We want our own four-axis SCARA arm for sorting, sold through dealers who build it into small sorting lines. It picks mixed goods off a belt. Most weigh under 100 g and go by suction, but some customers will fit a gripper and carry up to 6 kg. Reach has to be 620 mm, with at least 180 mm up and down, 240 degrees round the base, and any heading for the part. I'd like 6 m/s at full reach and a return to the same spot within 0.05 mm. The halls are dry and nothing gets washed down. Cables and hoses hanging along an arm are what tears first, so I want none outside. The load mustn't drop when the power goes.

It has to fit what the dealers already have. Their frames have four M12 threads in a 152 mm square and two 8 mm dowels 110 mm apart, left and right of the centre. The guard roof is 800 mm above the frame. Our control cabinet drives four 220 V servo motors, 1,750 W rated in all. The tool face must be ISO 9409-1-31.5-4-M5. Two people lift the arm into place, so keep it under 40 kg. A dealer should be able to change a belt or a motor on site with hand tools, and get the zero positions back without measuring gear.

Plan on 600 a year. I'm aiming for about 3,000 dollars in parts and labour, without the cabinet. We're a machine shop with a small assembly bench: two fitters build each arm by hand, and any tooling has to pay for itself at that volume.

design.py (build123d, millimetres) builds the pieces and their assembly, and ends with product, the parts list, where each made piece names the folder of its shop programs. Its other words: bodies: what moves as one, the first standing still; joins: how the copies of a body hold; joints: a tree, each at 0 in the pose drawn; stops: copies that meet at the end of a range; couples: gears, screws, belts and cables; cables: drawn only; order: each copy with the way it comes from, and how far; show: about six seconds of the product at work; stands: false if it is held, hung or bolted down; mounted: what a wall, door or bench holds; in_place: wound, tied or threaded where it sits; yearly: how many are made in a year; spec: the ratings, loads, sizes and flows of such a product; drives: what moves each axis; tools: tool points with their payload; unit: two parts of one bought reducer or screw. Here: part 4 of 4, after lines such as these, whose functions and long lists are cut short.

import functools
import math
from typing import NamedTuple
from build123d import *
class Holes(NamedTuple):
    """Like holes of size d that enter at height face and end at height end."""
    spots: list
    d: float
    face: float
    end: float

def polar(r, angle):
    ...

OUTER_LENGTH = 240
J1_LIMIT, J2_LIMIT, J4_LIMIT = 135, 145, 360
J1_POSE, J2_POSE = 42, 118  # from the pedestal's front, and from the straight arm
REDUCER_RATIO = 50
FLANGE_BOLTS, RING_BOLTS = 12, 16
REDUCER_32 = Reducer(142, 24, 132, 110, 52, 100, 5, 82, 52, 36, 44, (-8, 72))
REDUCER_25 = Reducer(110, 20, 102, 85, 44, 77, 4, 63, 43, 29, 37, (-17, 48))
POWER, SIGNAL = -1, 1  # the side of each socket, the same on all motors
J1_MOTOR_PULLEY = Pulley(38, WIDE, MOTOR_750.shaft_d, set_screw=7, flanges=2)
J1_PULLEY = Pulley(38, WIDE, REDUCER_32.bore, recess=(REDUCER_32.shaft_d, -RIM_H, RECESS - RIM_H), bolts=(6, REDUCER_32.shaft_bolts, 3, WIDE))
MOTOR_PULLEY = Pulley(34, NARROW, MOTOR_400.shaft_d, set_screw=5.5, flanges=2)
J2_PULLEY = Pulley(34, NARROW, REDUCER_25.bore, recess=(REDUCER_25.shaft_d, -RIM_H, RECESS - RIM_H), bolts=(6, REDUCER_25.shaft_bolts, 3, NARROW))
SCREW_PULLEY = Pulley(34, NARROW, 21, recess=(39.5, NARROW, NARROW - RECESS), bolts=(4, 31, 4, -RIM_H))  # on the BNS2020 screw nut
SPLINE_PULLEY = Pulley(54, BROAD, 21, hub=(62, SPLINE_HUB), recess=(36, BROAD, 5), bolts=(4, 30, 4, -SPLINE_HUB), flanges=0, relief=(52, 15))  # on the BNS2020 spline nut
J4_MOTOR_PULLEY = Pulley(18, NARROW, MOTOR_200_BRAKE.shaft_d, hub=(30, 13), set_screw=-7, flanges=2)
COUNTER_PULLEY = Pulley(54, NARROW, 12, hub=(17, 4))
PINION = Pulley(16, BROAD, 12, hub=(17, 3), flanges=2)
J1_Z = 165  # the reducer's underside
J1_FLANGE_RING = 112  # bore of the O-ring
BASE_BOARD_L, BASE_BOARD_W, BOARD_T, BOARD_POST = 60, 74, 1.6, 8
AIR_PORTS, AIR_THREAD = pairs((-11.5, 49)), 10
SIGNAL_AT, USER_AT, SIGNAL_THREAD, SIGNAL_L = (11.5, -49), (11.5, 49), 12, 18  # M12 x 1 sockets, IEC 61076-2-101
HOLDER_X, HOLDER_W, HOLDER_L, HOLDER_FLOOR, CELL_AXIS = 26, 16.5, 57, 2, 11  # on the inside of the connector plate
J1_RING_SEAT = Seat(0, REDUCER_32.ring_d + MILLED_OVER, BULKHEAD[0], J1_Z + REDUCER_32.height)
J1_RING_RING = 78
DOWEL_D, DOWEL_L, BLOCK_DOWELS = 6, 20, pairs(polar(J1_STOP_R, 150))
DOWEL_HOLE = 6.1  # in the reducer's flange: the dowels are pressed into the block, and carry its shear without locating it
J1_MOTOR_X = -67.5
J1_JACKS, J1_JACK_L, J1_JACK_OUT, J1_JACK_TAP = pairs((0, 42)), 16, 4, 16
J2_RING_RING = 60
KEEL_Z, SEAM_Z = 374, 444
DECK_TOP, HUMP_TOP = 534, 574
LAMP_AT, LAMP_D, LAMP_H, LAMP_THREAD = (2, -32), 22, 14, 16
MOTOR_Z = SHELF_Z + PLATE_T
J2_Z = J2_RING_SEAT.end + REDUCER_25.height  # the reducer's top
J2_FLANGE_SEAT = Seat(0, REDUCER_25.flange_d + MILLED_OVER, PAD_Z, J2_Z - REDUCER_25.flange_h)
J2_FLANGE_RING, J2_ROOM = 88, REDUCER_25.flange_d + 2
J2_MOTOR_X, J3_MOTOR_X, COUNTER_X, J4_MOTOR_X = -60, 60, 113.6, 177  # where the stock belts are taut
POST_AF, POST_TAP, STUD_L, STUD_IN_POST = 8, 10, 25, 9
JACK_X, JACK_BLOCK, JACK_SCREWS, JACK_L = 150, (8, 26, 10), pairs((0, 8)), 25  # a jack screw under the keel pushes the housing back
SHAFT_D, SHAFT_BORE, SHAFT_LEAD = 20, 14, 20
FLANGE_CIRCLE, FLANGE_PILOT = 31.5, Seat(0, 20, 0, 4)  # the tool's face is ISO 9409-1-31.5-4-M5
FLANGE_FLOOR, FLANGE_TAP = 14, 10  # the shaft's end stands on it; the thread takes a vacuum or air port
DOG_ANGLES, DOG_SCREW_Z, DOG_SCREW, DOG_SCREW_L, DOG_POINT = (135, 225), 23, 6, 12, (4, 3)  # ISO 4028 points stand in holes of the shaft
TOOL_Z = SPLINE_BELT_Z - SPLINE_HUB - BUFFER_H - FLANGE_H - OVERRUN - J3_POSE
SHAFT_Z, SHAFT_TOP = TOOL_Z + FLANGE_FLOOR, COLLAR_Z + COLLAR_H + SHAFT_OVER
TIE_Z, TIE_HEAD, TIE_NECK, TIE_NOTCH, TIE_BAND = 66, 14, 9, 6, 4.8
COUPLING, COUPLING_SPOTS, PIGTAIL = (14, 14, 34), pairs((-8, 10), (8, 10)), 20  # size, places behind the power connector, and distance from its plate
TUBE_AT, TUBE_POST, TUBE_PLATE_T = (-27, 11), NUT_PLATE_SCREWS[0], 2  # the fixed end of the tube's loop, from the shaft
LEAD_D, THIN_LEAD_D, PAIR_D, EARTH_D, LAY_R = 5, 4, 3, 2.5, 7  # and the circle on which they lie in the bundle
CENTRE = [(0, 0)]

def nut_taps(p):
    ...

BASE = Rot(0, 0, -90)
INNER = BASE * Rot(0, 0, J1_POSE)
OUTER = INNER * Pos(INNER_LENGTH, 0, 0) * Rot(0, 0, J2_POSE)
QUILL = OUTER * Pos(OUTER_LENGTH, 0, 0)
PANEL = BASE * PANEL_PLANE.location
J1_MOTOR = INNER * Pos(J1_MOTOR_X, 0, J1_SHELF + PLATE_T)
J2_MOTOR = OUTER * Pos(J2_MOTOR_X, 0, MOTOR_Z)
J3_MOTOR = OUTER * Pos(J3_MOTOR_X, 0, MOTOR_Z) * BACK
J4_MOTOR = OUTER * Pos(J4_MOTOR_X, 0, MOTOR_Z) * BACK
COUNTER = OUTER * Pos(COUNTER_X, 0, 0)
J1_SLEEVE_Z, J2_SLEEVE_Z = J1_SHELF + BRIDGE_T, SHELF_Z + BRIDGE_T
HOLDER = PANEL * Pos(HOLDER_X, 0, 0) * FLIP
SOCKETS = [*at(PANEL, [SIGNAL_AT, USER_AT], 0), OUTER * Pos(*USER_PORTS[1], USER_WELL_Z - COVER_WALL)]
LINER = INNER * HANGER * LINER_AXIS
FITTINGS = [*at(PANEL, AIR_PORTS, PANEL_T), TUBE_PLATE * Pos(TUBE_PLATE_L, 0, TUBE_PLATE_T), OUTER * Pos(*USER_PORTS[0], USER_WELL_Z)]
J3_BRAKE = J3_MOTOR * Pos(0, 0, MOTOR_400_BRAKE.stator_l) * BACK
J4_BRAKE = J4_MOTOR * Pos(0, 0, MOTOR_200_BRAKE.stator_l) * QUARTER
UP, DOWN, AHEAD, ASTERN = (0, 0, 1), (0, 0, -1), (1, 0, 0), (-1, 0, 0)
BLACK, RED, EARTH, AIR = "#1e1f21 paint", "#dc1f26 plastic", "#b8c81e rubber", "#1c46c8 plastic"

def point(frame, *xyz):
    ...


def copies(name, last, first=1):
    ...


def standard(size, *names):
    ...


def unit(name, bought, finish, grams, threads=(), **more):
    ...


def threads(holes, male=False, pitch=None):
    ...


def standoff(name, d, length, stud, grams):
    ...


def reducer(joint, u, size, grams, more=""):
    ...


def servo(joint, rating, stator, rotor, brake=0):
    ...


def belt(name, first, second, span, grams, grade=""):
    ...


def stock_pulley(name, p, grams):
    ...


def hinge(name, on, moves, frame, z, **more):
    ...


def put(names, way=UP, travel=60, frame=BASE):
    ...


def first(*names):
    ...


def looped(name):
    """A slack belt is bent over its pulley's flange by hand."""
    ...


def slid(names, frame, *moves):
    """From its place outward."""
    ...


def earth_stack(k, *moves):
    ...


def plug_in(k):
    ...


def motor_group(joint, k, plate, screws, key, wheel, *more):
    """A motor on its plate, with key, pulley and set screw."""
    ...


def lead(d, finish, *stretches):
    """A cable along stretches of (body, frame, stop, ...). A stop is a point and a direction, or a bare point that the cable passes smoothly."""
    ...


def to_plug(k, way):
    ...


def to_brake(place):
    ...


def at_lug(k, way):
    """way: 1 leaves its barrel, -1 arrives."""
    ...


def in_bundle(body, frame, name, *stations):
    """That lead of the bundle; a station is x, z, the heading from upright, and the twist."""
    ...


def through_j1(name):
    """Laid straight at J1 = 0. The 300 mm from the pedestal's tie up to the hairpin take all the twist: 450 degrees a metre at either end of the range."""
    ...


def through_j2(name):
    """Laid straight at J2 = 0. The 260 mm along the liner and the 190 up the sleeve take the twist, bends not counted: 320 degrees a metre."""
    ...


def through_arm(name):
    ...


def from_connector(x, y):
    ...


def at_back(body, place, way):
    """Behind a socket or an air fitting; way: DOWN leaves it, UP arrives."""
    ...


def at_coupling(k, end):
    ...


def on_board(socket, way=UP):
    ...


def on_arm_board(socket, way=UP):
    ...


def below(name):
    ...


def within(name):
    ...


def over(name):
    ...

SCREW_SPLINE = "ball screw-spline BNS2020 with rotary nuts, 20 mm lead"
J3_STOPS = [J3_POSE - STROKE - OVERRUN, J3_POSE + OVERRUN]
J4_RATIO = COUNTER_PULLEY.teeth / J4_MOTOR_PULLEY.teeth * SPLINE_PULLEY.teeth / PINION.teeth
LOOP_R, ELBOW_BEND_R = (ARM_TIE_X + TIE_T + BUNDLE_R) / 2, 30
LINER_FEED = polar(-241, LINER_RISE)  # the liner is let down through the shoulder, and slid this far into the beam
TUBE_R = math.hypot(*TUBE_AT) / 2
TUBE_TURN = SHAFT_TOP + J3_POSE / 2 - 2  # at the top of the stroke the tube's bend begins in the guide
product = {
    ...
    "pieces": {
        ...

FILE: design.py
        **reducer("J1", REDUCER_32, 32, (1400, 1150, 600), f", and two {DOWEL_HOLE} mm pin holes in its flange"), **reducer("J2", REDUCER_25, 25, (640, 500, 300)),
        **servo("J1", "750 W 4.8 A, 2.39 N m", 1750, 580), **servo("J2", "400 W 2.8 A, 1.27 N m", 880, 300),
        **servo("J3", "400 W 2.8 A, 1.27 N m", 880, 320, 380), **servo("J4", "200 W 1.6 A, 0.64 N m", 600, 220, 380),
        **unit("Motor plug", "keyed and screened servo power plug, 4 poles, 250 V 15 A", "black plastic", 6, material="PA6"),
        **unit("Encoder plug", "keyed and screened encoder plug, 7 poles", "black plastic", 5, material="PA6"),
        **unit("Lead coupling", "latched wire-to-wire plug and socket, 4 poles in a screening shell, 600 V 23 A", "white plastic", 12, material="PA6"),
        **stock_pulley("J1 motor pulley", J1_MOTOR_PULLEY, 104), **stock_pulley("Motor pulley", MOTOR_PULLEY, 70),
        **stock_pulley("J4 motor pulley", J4_MOTOR_PULLEY, 32), **stock_pulley("Pinion", PINION, 19),
        **unit("Shaft", SCREW_SPLINE, "chrome", 420),
        **unit("Screw nut", SCREW_SPLINE, "steel", 250, threads(nut_taps(SCREW_PULLEY))), **unit("Screw nut ring", SCREW_SPLINE, "steel", 140),
        **unit("Spline nut", SCREW_SPLINE, "steel", 200, threads(nut_taps(SPLINE_PULLEY))), **unit("Spline nut ring", SCREW_SPLINE, "steel", 130),
        **belt("J1 belt", J1_PULLEY, J1_MOTOR_PULLEY, J1_MOTOR_X, 16), **belt("J2 belt", J2_PULLEY, MOTOR_PULLEY, J2_MOTOR_X, 10),
        **belt("J3 belt", MOTOR_PULLEY, SCREW_PULLEY, OUTER_LENGTH - J3_MOTOR_X, 19),
        **belt("J4 motor belt", COUNTER_PULLEY, J4_MOTOR_PULLEY, J4_MOTOR_X - COUNTER_X, 11), **belt("J4 spline belt", PINION, SPLINE_PULLEY, OUTER_LENGTH - COUNTER_X, 35, "high-torque "),
        **unit("J1 key", "parallel key DIN 6885 A 6 x 6 x 14", "steel", 4), **unit("Motor key", "parallel key DIN 6885 A 5 x 5 x 14", "steel", 3),
        **unit("Countershaft key", "parallel key DIN 6885 B 4 x 4 x 12", "steel", 1), **unit("Pinion key", "parallel key DIN 6885 A 4 x 4 x 20", "steel", 2),
        **standoff("Board post", 3, BOARD_POST, 6, 2), **standard(f"ROD M4x{STUD_L}", "Stud"),
        **unit("Connector", "heavy-duty connector Han 6B, bulkhead housing with 20-pole Han EEE insert and two earth terminals, 500 V 16 A", "aluminium", 190),
        **unit("Signal socket", "screened panel connector M12 x 1, 17 poles, 30 V 1.5 A", "nickel", 16, threads(Holes(CENTRE, SIGNAL_THREAD, 0, SIGNAL_L), True, 1)),
        **unit("User socket", "screened panel connector M12 x 1, 8 poles, 30 V 2 A, with a plug at its back", "nickel", 16, threads(Holes(CENTRE, SIGNAL_THREAD, 0, SIGNAL_L), True, 1)),
        **unit("Cell holder", "clip holder for one AA cell, with leads", "black plastic", 5, material="PP"), **unit("Backup cell", "primary cell ER14505, size AA, 3.6 V 2.4 Ah", "#d8d8d8 plastic", 18),
        **unit("Window plug", "oblong rubber blanking grommet 15 x 45", "black rubber", 4, material="rubber EPDM"),
        **unit("Socket nut", "panel nut M12 x 1", "nickel", 2, threads(Holes(CENTRE, SIGNAL_THREAD, 0, 3), pitch=1)),
        **unit("Earth lock washer", "serrated lock washer DIN 6798 A M4", "zinc steel", 0.2), **unit("Earth lug", "ring terminal M4 for 1.5 mm2", "brass", 1),
        **unit("Floor plug", "rubber blanking plug 64 mm", "black rubber", 19, material="rubber EPDM"), **standard("ISO4032 M4", "Earth nut"),
        **unit("Air fitting", "push-in bulkhead fitting M10 x 1 for 4 mm tube", "#1c46c8 plastic", 12, threads(Holes(CENTRE, AIR_THREAD, 0, -12), True, 1)),
        **unit("Fitting nut", "bulkhead nut M10 x 1", "brass", 2, threads(Holes(CENTRE, AIR_THREAD, 0, 3), pitch=1)),

        **unit("Release button", "illuminated push button 16 mm with plug-in socket, 24 V 1 A", "#1e1f21 plastic", 14, threads(Holes(CENTRE, LAMP_THREAD, 0, -14), True, 1)),
        **unit("Button nut", "panel nut M16 x 1", "brass", 3, threads(Holes(CENTRE, LAMP_THREAD, 0, 3), pitch=1)),
        **unit("Cup holder", "suction cup holder M10 with rotary push-in port for 4 mm tube", "aluminium", 16, threads(Holes(CENTRE, FLANGE_TAP, FLANGE_PILOT.end, FLANGE_FLOOR), True)),
        **unit("Suction cup", "flat suction cup 40 mm, 61 N at -60 kPa", "#dcdcdc rubber", 4, material="silicone"),
        **unit("Cable tie", "cable tie 4.8 mm", "black plastic", 1, material="PA6", flexible=True),
        **standard("BEARING 6001", "Bearing outer ring", "Bearing inner ring"), **standard("INSERT M3x4", "Insert"),
        **standard(f"ORING {J1_FLANGE_RING}x2", "J1 flange seal"), **standard(f"ORING {J1_RING_RING}x2", "J1 output seal"),
        **standard(f"ORING {J2_FLANGE_RING}x2", "J2 flange seal"), **standard(f"ORING {J2_RING_RING}x2", "J2 output seal"),
        **unit("Stop block dowel", f"hardened dowel pin ISO 8734 {DOWEL_D} x {DOWEL_L}", "steel", 4.4), **unit("Circlip", "circlip DIN 471 20 x 1.2", "blackened steel", 1.3, material="spring steel", flexible=True),
        **unit("Flange set screw", "set screw with dog point ISO 4028 M6 x 12", "blackened steel", 1.7, threads(Holes(CENTRE, DOG_SCREW, 0, DOG_POINT[1] - DOG_SCREW_L), True)),
        **standard("ISO7089 M5", "J1 plate washer"), **standard("ISO7089 M4", "Plate washer", "Housing washer"),
        **standard("ISO4026 M4x6", "Pulley set screw"), **standard("ISO4026 M5x6", "Collar set screw"),
        **standard("ISO7380 M3x8", "Shaft cap screw", "Pulley flange screw"), **standard("ISO7380 M6x25", "Lug screw"),
        **standard("ISO7380 M3x6", "Cell holder screw"), **standard(f"ISO4017 M4x{J1_JACK_L}", "J1 jack bolt"),
        **standard("ISO7380 M4x10", "Connector plate screw", "Earth screw", "Shoulder cap screw", "Cover screw", "Tube plate screw"),
        **standard("ISO4762 M3x6", "Battery board screw"), **standard("ISO4762 M3x8", "Arm board screw", "Guard screw"),
        **standard("ISO4762 M3x12", "J2 pulley screw"), **standard("ISO4762 M3x16", "J1 pulley screw"),
        **standard("ISO4762 M4x6", "Link earth screw"), **standard("ISO4762 M4x8", "Connector screw", "Sleeve screw"), **standard("ISO4762 M4x10", "Elbow lid screw", "Bridge screw", "Tie screw", "Nut pulley screw", "Pedestal earth screw"),
        **standard("ISO4762 M4x12", "End screw"), **standard("ISO4762 M4x14", "Nut ring screw"), **standard("ISO4762 M4x16", "Plate screw", "Nut plate screw", "Housing screw", "Jack block screw"),
        **standard(f"ISO4017 M4x{JACK_L}", "Jack screw"), **standard("ISO4762 M4x30", "J2 output screw", "J2 flange screw"),
        **standard("ISO4762 M5x14", "Motor screw", "Flange clamp screw"), **standard("ISO4762 M5x18", "J1 plate screw"), **standard("ISO4762 M5x20", "J1 output screw"),
        **standard("ISO4762 M5x35", "J1 flange screw"), **standard("ISO4762 M5x40", "Stop block screw"), **standard("ISO4762 M6x16", "J1 motor screw"),
    },
    "bodies": {
        "pedestal": ["Pedestal-1"],
        "inner arm": ["Inner arm-1", "Lug screw-1", "Liner hanger-1", "Harness liner-1", "Window plug-1", *copies("J1 jack bolt", 2),
                      "J1 circular spline-1", "J1 output seal-1", *copies("J1 output screw", RING_BOLTS), "J1 belt-1", "J1 motor plate-1",
                      *copies("J1 plate washer", 4), *copies("J1 plate screw", 4), "J1 stator-1", "J1 encoder-1", *copies("J1 motor screw", 4), "Motor plug-1", "Encoder plug-1",
                      "J1 bridge-1", "J1 sleeve-1", *copies("Bridge screw", 2), *copies("Sleeve screw", 2), *copies("Tie screw", 4, 3), "Tie plate-2", "Cable tie-2",
                      *copies("Earth lock washer", 5, 4), *copies("Earth lug", 5, 4), *copies("Link earth screw", 2), "Shoulder cap-1", *copies("Shoulder cap screw", 5),
                      "Elbow lid-1", *copies("Elbow lid screw", 4), *copies("J2 stop pad", 2), "J2 output seal-1", *copies("J2 output screw", RING_BOLTS), "J2 circular spline-1"],
        "J1 input": ["J1 wave generator-1", "J1 pulley-1", *copies("J1 pulley screw", 6)],
        "J1 rotor": ["J1 rotor-1", "J1 key-1", "J1 motor pulley-1", "Pulley set screw-1"],
        "outer arm": ["Chassis-1", "J2 stop pin-1", "J2 flange seal-1", "J2 flexspline-1", *copies("J2 flange screw", 12), "J2 belt-1", "J2 bridge-1", "J2 sleeve-1",
                      *copies("Bridge screw", 4, 3), *copies("Sleeve screw", 4, 3), *copies("Tie screw", 6, 5), "Tie plate-3", "Cable tie-3", "Earth lock washer-6", "Earth lug-6", "Link earth screw-3",
                      *copies("Motor plate", 3), *copies("Plate washer", 12), *copies("Plate screw", 8), *copies("Motor screw", 12), *copies("Motor plug", 4, 2), *copies("Encoder plug", 4, 2),
                      "J2 stator-1", "J2 encoder-1", "J3 stator-1", "J3 brake-1", "J3 encoder-1",
                      "J4 stator-1", "J4 brake-1", "J4 encoder-1", "J3 belt-1", "J4 motor belt-1", "J4 spline belt-1", "Bearing housing-1", *copies("Housing washer", 4), *copies("Housing screw", 4),
                      *copies("Bearing outer ring", 2), "Spline nut ring-1", "Screw nut ring-1", *copies("Nut ring screw", 12), "Nut plate-1", "Tube plate-1", "Tube plate screw-1", "Air fitting-3", "Fitting nut-3",
                      *copies("Nut plate screw", 3), "Arm board-1", *copies("Arm board screw", 4), "Belt guard-1", *copies("Guard screw", 3), *copies("Stud", 5), *copies("Long post", 2), *copies("Short post", 3),
                      "Jack block-1", *copies("Jack block screw", 2), "Jack screw-1", "Air fitting-4", "Fitting nut-4", "User socket-2", "Socket nut-3",
                      "Arm cover-1", *copies("Cover screw", 4), *copies("Insert", 4), "Release button-1", "Button nut-1", "Shaft cap-1", *copies("Shaft cap screw", 4)],
        "J2 input": ["J2 wave generator-1", "J2 pulley-1", *copies("J2 pulley screw", 6)],
        "J2 rotor": ["J2 rotor-1", "Motor key-1", "Motor pulley-1", "Pulley set screw-2"],
        "spline nut": ["Spline nut-1", "Spline pulley-1", *copies("Nut pulley screw", 4), "Spline pulley flange-1", *copies("Pulley flange screw", 4)],
        "shaft": ["Shaft-1", "Stop collar-1", "Circlip-1", "Tube guide-1", "Flange clamp screw-1", *copies("Stop buffer", 2), "Tool flange-1", *copies("Collar set screw", 2), *copies("Flange set screw", 2), "Cup holder-1", "Suction cup-1"],
        "screw nut": ["Screw nut-1", "Screw pulley-1", *copies("Nut pulley screw", 8, 5)],
        "J3 rotor": ["J3 rotor-1", "Motor key-2", "Motor pulley-2", "Pulley set screw-3"],
        "countershaft": ["Countershaft-1", "Pinion-1", "Pinion key-1", *copies("Bearing inner ring", 2), "Bearing spacer-1", "Countershaft key-1", "Counter pulley-1", "End washer-1", "End screw-1"],
        "J4 rotor": ["J4 rotor-1", "Motor key-3", "J4 motor pulley-1", "Pulley set screw-4"],
    },
    # Threadlocker goes on the screws of the reducers, motors, ball nuts, pulleys and stops, and on the studs, set screws, jack screws and cup holder.
    "joins": [
        ["J2 stop pin-1", "Chassis-1", "glue"], ["Tube guide-1", "Shaft-1", "press"], ["Tool flange-1", "Shaft-1", "clamp"], ["Circlip-1", "Shaft-1", "snap"],
        *[[piece, "Arm cover-1", "press"] for piece in copies("Insert", 4)],  # knurled, and melted in hot
        *[[piece, "Bearing housing-1", "press"] for piece in copies("Bearing outer ring", 2)],
        *[[f"{plug} plug-{k}", f"J{k} stator-1", "press"] for plug in ("Motor", "Encoder") for k in (1, 2, 3, 4)],  # each is held by a latch of its own
        *[[f"Cable tie-{k}", f"Tie plate-{k}", "tie"] for k in (1, 2, 3)],
        ["Harness liner-1", "Liner hanger-1", "press"], ["Window plug-1", "Inner arm-1", "press"], ["Backup cell-1", "Cell holder-1", "snap"],
        *[[piece, "J1 stop block-1", "press"] for piece in copies("J1 stop pad", 2) + copies("Stop block dowel", 2)], *[[pad, "Inner arm-1", "glue"] for pad in copies("J2 stop pad", 2)],
        ["Stop buffer-1", "Stop collar-1", "glue"], ["Stop buffer-2", "Tool flange-1", "glue"], ["Suction cup-1", "Cup holder-1", "snap"], ["Floor plug-1", "Pedestal-1", "press"],
    ],
    "joints": [
        hinge("J1", "pedestal", "inner arm", INNER, J1_Z + REDUCER_32.flange_h, range=[-J1_LIMIT - J1_POSE, J1_LIMIT - J1_POSE]),
        hinge("J2", "inner arm", "outer arm", OUTER, J2_FLANGE_SEAT.end, range=[-J2_LIMIT - J2_POSE, J2_LIMIT - J2_POSE]),
        hinge("J4", "outer arm", "spline nut", QUILL, KEEL_Z, range=[-J4_LIMIT, J4_LIMIT]),
        {"name": "J3", "type": "slide", "on": "spline nut", "moves": "shaft", "at": point(QUILL, 0, 0, KEEL_Z), "axis": UP, "range": J3_STOPS},  # from buffer to buffer; the controller keeps to the stroke
        hinge("J1 input", "inner arm", "J1 input", INNER, J1_RING_SEAT.end), hinge("J1 rotor", "inner arm", "J1 rotor", J1_MOTOR, 0),
        hinge("J2 input", "outer arm", "J2 input", OUTER, J2_Z), hinge("J2 rotor", "outer arm", "J2 rotor", J2_MOTOR, 0),
        hinge("screw nut", "outer arm", "screw nut", QUILL, MOTOR_Z), hinge("J3 rotor", "outer arm", "J3 rotor", J3_MOTOR, 0),
        hinge("countershaft", "outer arm", "countershaft", COUNTER, KEEL_Z), hinge("J4 rotor", "outer arm", "J4 rotor", J4_MOTOR, 0),
    ],
    "stops": [{"joint": "J3", "at": J3_STOPS[1], "between": ["Stop buffer-2", "Spline pulley-1"]}, {"joint": "J3", "at": J3_STOPS[0], "between": ["Stop buffer-1", "Screw nut-1"]}],
    "couples": [
        {"follows": "J1 input", "drive": "J1", "ratio": REDUCER_RATIO, "between": ["J1 wave generator-1", "J1 flexspline-1"], "unit": True},
        {"follows": "J1 rotor", "drive": "J1 input", "between": ["J1 motor pulley-1", "J1 pulley-1"], "belt": "J1 belt-1"},
        {"follows": "J2 input", "drive": "J2", "ratio": -REDUCER_RATIO - 1, "between": ["J2 wave generator-1", "J2 flexspline-1"], "unit": True},
        {"follows": "J2 rotor", "drive": "J2 input", "between": ["Motor pulley-1", "J2 pulley-1"], "belt": "J2 belt-1"},
        {"follows": "screw nut", "drive": "J3", "ratio": -360 / SHAFT_LEAD, "between": ["Screw nut-1", "Shaft-1"], "unit": True},  # it also turns one for one with J4, which keeps the height
        {"follows": "J3 rotor", "drive": "screw nut", "between": ["Motor pulley-2", "Screw pulley-1"], "belt": "J3 belt-1"},
        {"follows": "countershaft", "drive": "J4", "between": ["Pinion-1", "Spline pulley-1"], "belt": "J4 spline belt-1"},
        {"follows": "J4 rotor", "drive": "countershaft", "between": ["J4 motor pulley-1", "Counter pulley-1"], "belt": "J4 motor belt-1"},
    ],
    # Rated and peak: the motor's torque times the ratio, at 70% in a strain wave, 85% in the screw and 95% in two belts, and no more than the reducer bears.
    # These torques hold to 3000 rpm. The top speeds take 3750, 5100, 3900 and 2530 rpm, for moments in mid-move, where the motors give their rated power at less torque.
    # J4's peak pulls 420 N in the last belt, which bears 560.
    "drives": [
        {"joint": "J1", "by": ["J1 stator-1", "J1 rotor-1"], "rated": 83, "peak": 216, "speed": 450},
        {"joint": "J2", "by": ["J2 stator-1", "J2 rotor-1"], "rated": 45, "peak": 127, "speed": 600},
        {"joint": "J3", "by": ["J3 stator-1", "J3 rotor-1"], "rated": 330, "peak": 990, "speed": 1300, "brake": True, "with": "J4"},
        {"joint": "J4", "by": ["J4 stator-1", "J4 rotor-1"], "rated": round(0.64 * J4_RATIO * 0.95, 1), "peak": 18, "speed": 1500, "brake": True},
    ],
    "tools": [{"on": "Tool flange-1", "at": point(QUILL, 0, 0, TOOL_Z), "payload_kg": 6}],
    # The controller stands in its own cabinet; its four drives, 24 V supply and two-channel stop circuit, which cuts the drives and drops the brakes, end at the two connectors.
    # It holds the mains breaker, and each drive trips on its motor's overload.
    # 220 V three-phase from drives 1 to 4 (4.8, 2.8, 2.8 and 1.6 A, three times that at peak): four of the power connector's 16 A poles (three phases and earth), a coupling, and one screened 4-core lead with earth to each motor's power plug.
    # 24 V 1 A, fused on the battery board, on two poles of the signal socket with two for its 0 V: a converter on each board makes 5 V beside its encoders (0.1 A for J1, 0.3 A for J2 to J4), which get 4.9 V or more.
    # Four RS-485 pairs from the drives: signal socket, battery board, then the J1 encoder lead, and the trunk to the arm board and the J2, J3 and J4 encoder leads.
    # 24 V 0.6 A from the controller's brake contact, with a fuse and a return of its own: in the trunk to the arm board, where it or the release button feeds the J3 and J4 brakes; the button's lamp shows that power is on.
    # 3.6 V 0.12 mA from the cell on the connector plate, through a diode and a resistor on the battery board: to all four encoders, in their leads.
    # Screens: each motor lead's runs unbroken from the power connector's housing through its coupling's shell to the motor's case. Each signal lead's has a pin on its header, and both boards bond these to their castings by four plated screw holes.
    # Earth, one wire to a lug: from the power connector's two terminals to its plate and to the pedestal, from the pedestal to the inner arm, and from there to the outer arm.
    # Vacuum or air from the controller's valve: upper fitting, both sleeves, the fitting on the tube plate, a loop in the shaft cap, and down the shaft to the tool flange's port.
    # For a gripper, its valve and its sensors: a second tube from the lower fitting, and a screened 8-core lead (30 V 1 A) from the upper socket, to the user ports on the outer arm.
    # The leads through the joints are spiral-screened robot cable for 270 degrees in half a metre (540 a metre). For a new J1 belt they are unplugged at the hatch and drawn up the sleeve; a new J2 belt goes over their upper ends.
    "cables": [
        *[lead(LEAD_D, "orange rubber", from_connector(*spot), at_coupling(k, -1)) for k, spot in enumerate(COUPLING_SPOTS)],
        lead(LEAD_D, "orange rubber", at_coupling(0, 1), below("J1"), *through_j1("J1"), within("J1"), to_plug(0, POWER)),
        *[lead(LEAD_D, "orange rubber", at_coupling(k, 1), below(name), *through_arm(name), over(name), to_plug(k, POWER)) for k, name in enumerate(("J2", "J3", "J4"), 1)],
        lead(LEAD_D, "green rubber", at_back("pedestal", SOCKETS[0], DOWN), below("controller"), on_board("controller", DOWN)),
        lead(PAIR_D, "black rubber", ("pedestal", HOLDER, ((0, HOLDER_L / 2, CELL_AXIS), (0, 1, 0))), below("cell"), on_board("cell", DOWN)),
        lead(THIN_LEAD_D, "green rubber", on_board("J1"), below("J1 encoder"), *through_j1("J1 encoder"), within("J1 encoder"), to_plug(0, SIGNAL)),
        lead(LEAD_D, "green rubber", on_board("trunk"), below("trunk"), *through_arm("trunk"), over("trunk"), on_arm_board("trunk", DOWN)),
        lead(LEAD_D, "grey rubber", at_back("pedestal", SOCKETS[1], DOWN), below("user"), *through_arm("user"), over("user"), at_back("outer arm", SOCKETS[2], UP)),
        *[lead(THIN_LEAD_D, AIR, at_back("pedestal", FITTINGS[k], DOWN), below(name), *through_arm(name), over(name), at_back("outer arm", FITTINGS[k + 2], UP)) for k, name in enumerate(("vacuum", "user air"))],
        lead(THIN_LEAD_D, AIR, ("outer arm", FITTINGS[2], ((0, 0, 18), UP)),
             ("shaft", QUILL, ((*TUBE_AT, TUBE_TURN), UP), ((TUBE_AT[0] / 2, TUBE_AT[1] / 2, TUBE_TURN + TUBE_R), (-TUBE_AT[0], -TUBE_AT[1], 0)), ((0, 0, TUBE_TURN), DOWN), ((0, 0, SHAFT_Z), DOWN))),  # the loop rolls, and rises half as far as the shaft
        lead(EARTH_D, EARTH, from_connector(-14, -20), below("plate earth"), at_lug(0, -1)),
        lead(EARTH_D, EARTH, from_connector(-14, 20), below("pedestal earth"), at_lug(1, -1)),
        lead(EARTH_D, EARTH, at_lug(2, 1), below("J1 earth"), *through_j1("J1 earth"), within("J1 earth"), at_lug(4, -1)),
        lead(EARTH_D, EARTH, at_lug(3, 1), within("J2 earth"), in_bundle("inner arm", INNER, "J2 earth", (2 * LOOP_R, J1_SLEEVE_Z + TIE_Z, 180, 0)), *through_j2("J2 earth"), over("J2 earth"), at_lug(5, -1)),
        *[lead(THIN_LEAD_D, "green rubber", on_arm_board(name), over(f"{name} encoder"), to_plug(k, SIGNAL)) for k, name in enumerate(("J2", "J3", "J4"), 1)],
        *[lead(PAIR_D, "black rubber", on_arm_board(name), over(name), to_brake(place)) for name, place in (("J3 brake", J3_BRAKE), ("J4 brake", J4_BRAKE))],
        lead(PAIR_D, "black rubber", on_arm_board("button"), over("button"), ("outer arm", OUTER, ((*LAMP_AT, HUMP_TOP - 22), UP))),
    ],
    "order": [
        first("Pedestal-1"),
        put("Floor plug-1", travel=180), put(copies("Board post", 4), travel=180), put("Battery board-1", travel=180), put(copies("Battery board screw", 4), travel=180),
        slid("Tie plate-1", BASE, (0, 0, 30), (-10, 0, 0), (0, 0, 140)), put(copies("Tie screw", 2), travel=180),
        *[step for k in (1, 2) for step in earth_stack(k, (0, 0, 90), (-20, 0, 0), (0, 0, 90))], put(copies("Pedestal earth screw", 2), travel=180),
        put("J1 flange seal-1"), put(["J1 flexspline-1", "J1 circular spline-1", "J1 wave generator-1"]), put(copies("J1 flange screw", 8)),
        {"group": "stop block", "steps": [first("J1 stop block-1"), put(copies("Stop block dowel", 2))]}, put("@stop block"), put(copies("Stop block screw", 4)), put(copies("J1 stop pad", 2)),
        {"group": "inner arm", "steps": [
            first("Inner arm-1"), {"group": "liner", "steps": [first("Liner hanger-1"), put("Harness liner-1", travel=20, frame=LINER)]},
            slid("@liner", INNER, (LINER_FEED[0], 0, LINER_FEED[1]), (0, 0, 110)), put("Lug screw-1"),
            slid("Window plug-1", INNER, (0, 0, 45), (0, -25, 0), (0, 0, 90)), put("J1 output seal-1", DOWN), put("J2 output seal-1"), put(copies("J2 stop pad", 2))]},
        put("@inner arm", travel=100), put(copies("J1 output screw", RING_BOLTS), travel=150),
        put("J1 pulley-1", travel=130), put(copies("J1 pulley screw", 6), travel=130),
        # The J1 and J2 belts go in on their motors, which stand at the slack end of their slots, and slip over the open end of the driven pulley.
        motor_group("J1", 0, "J1 motor plate-1", copies("J1 motor screw", 4), "J1 key-1", "J1 motor pulley-1", put(copies("J1 jack bolt", 2), AHEAD, 30, INNER), looped("J1 belt-1")),
        put("@J1 drive", travel=130), put(copies("J1 plate washer", 4), travel=120), put(copies("J1 plate screw", 4), travel=130),
        slid("J1 bridge-1", INNER, (0, 0, 20), (12, 0, 0), (0, 0, 100)), put(copies("Bridge screw", 2), travel=120),  # the jack bolts now tension the belt, and the plate's screws are tightened
        put("J1 sleeve-1", travel=240), put(copies("Sleeve screw", 2), travel=120),
        put("Tie plate-2", travel=120), put(copies("Tie screw", 4, 3), travel=120), *earth_stack(3), *earth_stack(4), put(copies("Link earth screw", 2), travel=120),
        {"group": "outer arm", "steps": [
            first("Chassis-1"), put("J2 stop pin-1", DOWN),
            {"group": "J2 reducer", "steps": [first("J2 flexspline-1", "J2 circular spline-1", "J2 wave generator-1"), put("J2 flange seal-1", DOWN)]},
            put("@J2 reducer", travel=120), put(copies("J2 flange screw", 12), travel=100), put("J2 pulley-1"), put(copies("J2 pulley screw", 6)),
            motor_group("J2", 1, "Motor plate-1", copies("Motor screw", 4), "Motor key-1", "Motor pulley-1", looped("J2 belt-1")),
            put("@J2 drive", travel=80), put(copies("Plate washer", 4)), put(copies("Plate screw", 2)),
            slid("J2 bridge-1", OUTER, (0, 0, 15), (10, 0, 0), (0, 0, 100)), put(copies("Bridge screw", 4, 3)), put("J2 sleeve-1", travel=190), put(copies("Sleeve screw", 4, 3)),
            put("Tie plate-3"), put(copies("Tie screw", 6, 5)), *earth_stack(5), put("Link earth screw-3"),
            {"group": "countershaft", "steps": [
                first("Bearing housing-1"), put(["Bearing outer ring-1", "Bearing inner ring-1"], DOWN), put("Bearing spacer-1"), put(["Bearing outer ring-2", "Bearing inner ring-2"]),
                {"group": "pinion", "steps": [first("Countershaft-1"), put("Pinion key-1", AHEAD, 10, OUTER), put("Pinion-1", travel=70)]},
                put("@pinion", DOWN, 70), put("Countershaft key-1", AHEAD, 10, OUTER), put("Counter pulley-1"), put("End washer-1"), put("End screw-1")]},
            put("@countershaft", travel=120), put(["Spline nut ring-1", "Spline nut-1"], DOWN), put(copies("Nut ring screw", 6), DOWN), looped("J4 spline belt-1"),
            {"group": "spline pulley", "steps": [first("Spline pulley-1"), put("Spline pulley flange-1", DOWN), put(copies("Pulley flange screw", 4), DOWN)]},
            put("@spline pulley", DOWN), put(copies("Nut pulley screw", 4), DOWN),
            {"group": "jack", "steps": [first("Jack block-1"), put("Jack screw-1", AHEAD, 30, OUTER)]}, put("@jack", DOWN), put(copies("Jack block screw", 2), DOWN),
            put(copies("Housing washer", 4), DOWN), put(copies("Housing screw", 4), DOWN),  # tightened once the jack screw has tensioned the belt; later only the guard comes off for it
            # The screw nut never leaves its shaft; the spline nut's balls are caged, and the shaft slides into it from above.
            {"group": "screw nut", "steps": [
                first("Screw nut ring-1", "Screw nut-1", "Shaft-1"), put("Nut plate-1", DOWN, 220), put(copies("Nut ring screw", 12, 7)),
                {"group": "screw pulley", "steps": [first("Screw pulley-1"), put("J3 belt-1")]}, put("@screw pulley", DOWN, 220), put(copies("Nut pulley screw", 8, 5), DOWN)]},
            put("@screw nut", travel=240), put(copies("Nut plate screw", 3)),
            motor_group("J4", 3, "Motor plate-3", copies("Motor screw", 12, 9), "Motor key-3", "J4 motor pulley-1"), put("@J4 drive", travel=80), looped("J4 motor belt-1"),
            put(copies("Plate washer", 12, 9)), put(copies("Plate screw", 8, 7)),
            motor_group("J3", 2, "Motor plate-2", copies("Motor screw", 8, 5), "Motor key-2", "Motor pulley-2"), put("@J3 drive", travel=80), put(copies("Plate washer", 8, 5)), put(copies("Plate screw", 6, 3)),
            put(copies("Stud", 5)), put(copies("Long post", 2) + copies("Short post", 3)),
            {"group": "tube plate", "steps": [first("Tube plate-1"), put("Air fitting-3"), put("Fitting nut-3", DOWN)]}, put("@tube plate"), put("Tube plate screw-1"),
            slid("Arm board-1", OUTER, (0, 0, 29), (0, -140, 0)), put(copies("Arm board screw", 4)),
            put("Stop buffer-1"), put("Stop collar-1"), put("Circlip-1", travel=20), put("Collar set screw-1", AHEAD, 20, OUTER), put("Collar set screw-2", (0, 1, 0), 20, OUTER), put("Tube guide-1"),
            put("Belt guard-1", DOWN, 160), put(copies("Guard screw", 3), DOWN)]},
        put("@outer arm"), put(copies("J2 output screw", RING_BOLTS), DOWN, 80),
        put("Stop buffer-2", DOWN), put("Tool flange-1", DOWN), *[put(f"Flange set screw-{k + 1}", (*polar(1, a), 0), 20, OUTER) for k, a in enumerate(DOG_ANGLES)], put("Flange clamp screw-1", (0, -1, 0), 30, OUTER),
        put("Cup holder-1", DOWN), put("Suction cup-1", DOWN),
        *[plug_in(k) for k in range(4)], *[{"put": [name], "in_place": "tied"} for name in copies("Cable tie", 3)], put(copies("Lead coupling", 4), ASTERN, 80),
        {"group": "panel", "steps": [first("Connector plate-1"), put(["Signal socket-1", "User socket-1"], DOWN, frame=PANEL),
                                     *[put(names, frame=PANEL) for names in (copies("Socket nut", 2), copies("Air fitting", 2), "Earth screw-1", "Connector-1", copies("Connector screw", 4))],
                                     put(copies("Fitting nut", 2), DOWN, frame=PANEL), *earth_stack(0), put("Earth nut-1", DOWN, frame=PANEL),
                                     *[put(names, DOWN, frame=PANEL) for names in ("Cell holder-1", copies("Cell holder screw", 2), "Backup cell-1")]]},
        # The leads are plugged up with the panel 180 mm off its seat, and their slack is laid back in as it closes.
        put("@panel", travel=180, frame=PANEL), put(copies("Connector plate screw", 4), frame=PANEL),
        put("Elbow lid-1", DOWN), put(copies("Elbow lid screw", 4), DOWN), put("Shoulder cap-1", travel=90), put(copies("Shoulder cap screw", 5), travel=100),
        {"group": "cover", "steps": [first("Arm cover-1"), put(copies("Insert", 4)), put("Release button-1"), put("Button nut-1", DOWN, 150),
                                     put("Air fitting-4"), put("Fitting nut-4", DOWN, 100), put("User socket-2", DOWN, 100), put("Socket nut-3")]},
        put("@cover", travel=170), put(copies("Cover screw", 4)), put("Shaft cap-1", travel=130), put(copies("Shaft cap screw", 4), travel=180),
    ],
    "show": [
        {"move": {"J3": -100}, "seconds": 0.6}, {"move": {"J3": 70}, "seconds": 0.6},
        {"move": {"J1": -100, "J2": -50, "J4": 180}, "seconds": 1.1}, {"move": {"J3": -100}, "seconds": 0.6}, {"move": {"J3": 70}, "seconds": 0.6},
        {"move": {"J1": 25, "J2": -180, "J4": -180}, "seconds": 1.2}, {"move": {"J3": -80}, "seconds": 0.5}, {"move": {"J3": 60}, "seconds": 0.5},
        {"move": {"J1": 0, "J2": 0, "J3": 0, "J4": 0}, "seconds": 1.1},
    ],
    "stands": False,
    "mounted": ["Pedestal-1"],
    "spec": {"grams": 35000, "volts": 220, "watts": 1750,
             "mates": [["Tool flange-1", f"PCD {FLANGE_CIRCLE}"]],
             "loads": [{"on": "Tool flange-1", "newtons": 60, "way": DOWN, "at": point(QUILL, 0, 0, TOOL_Z)}]},
}
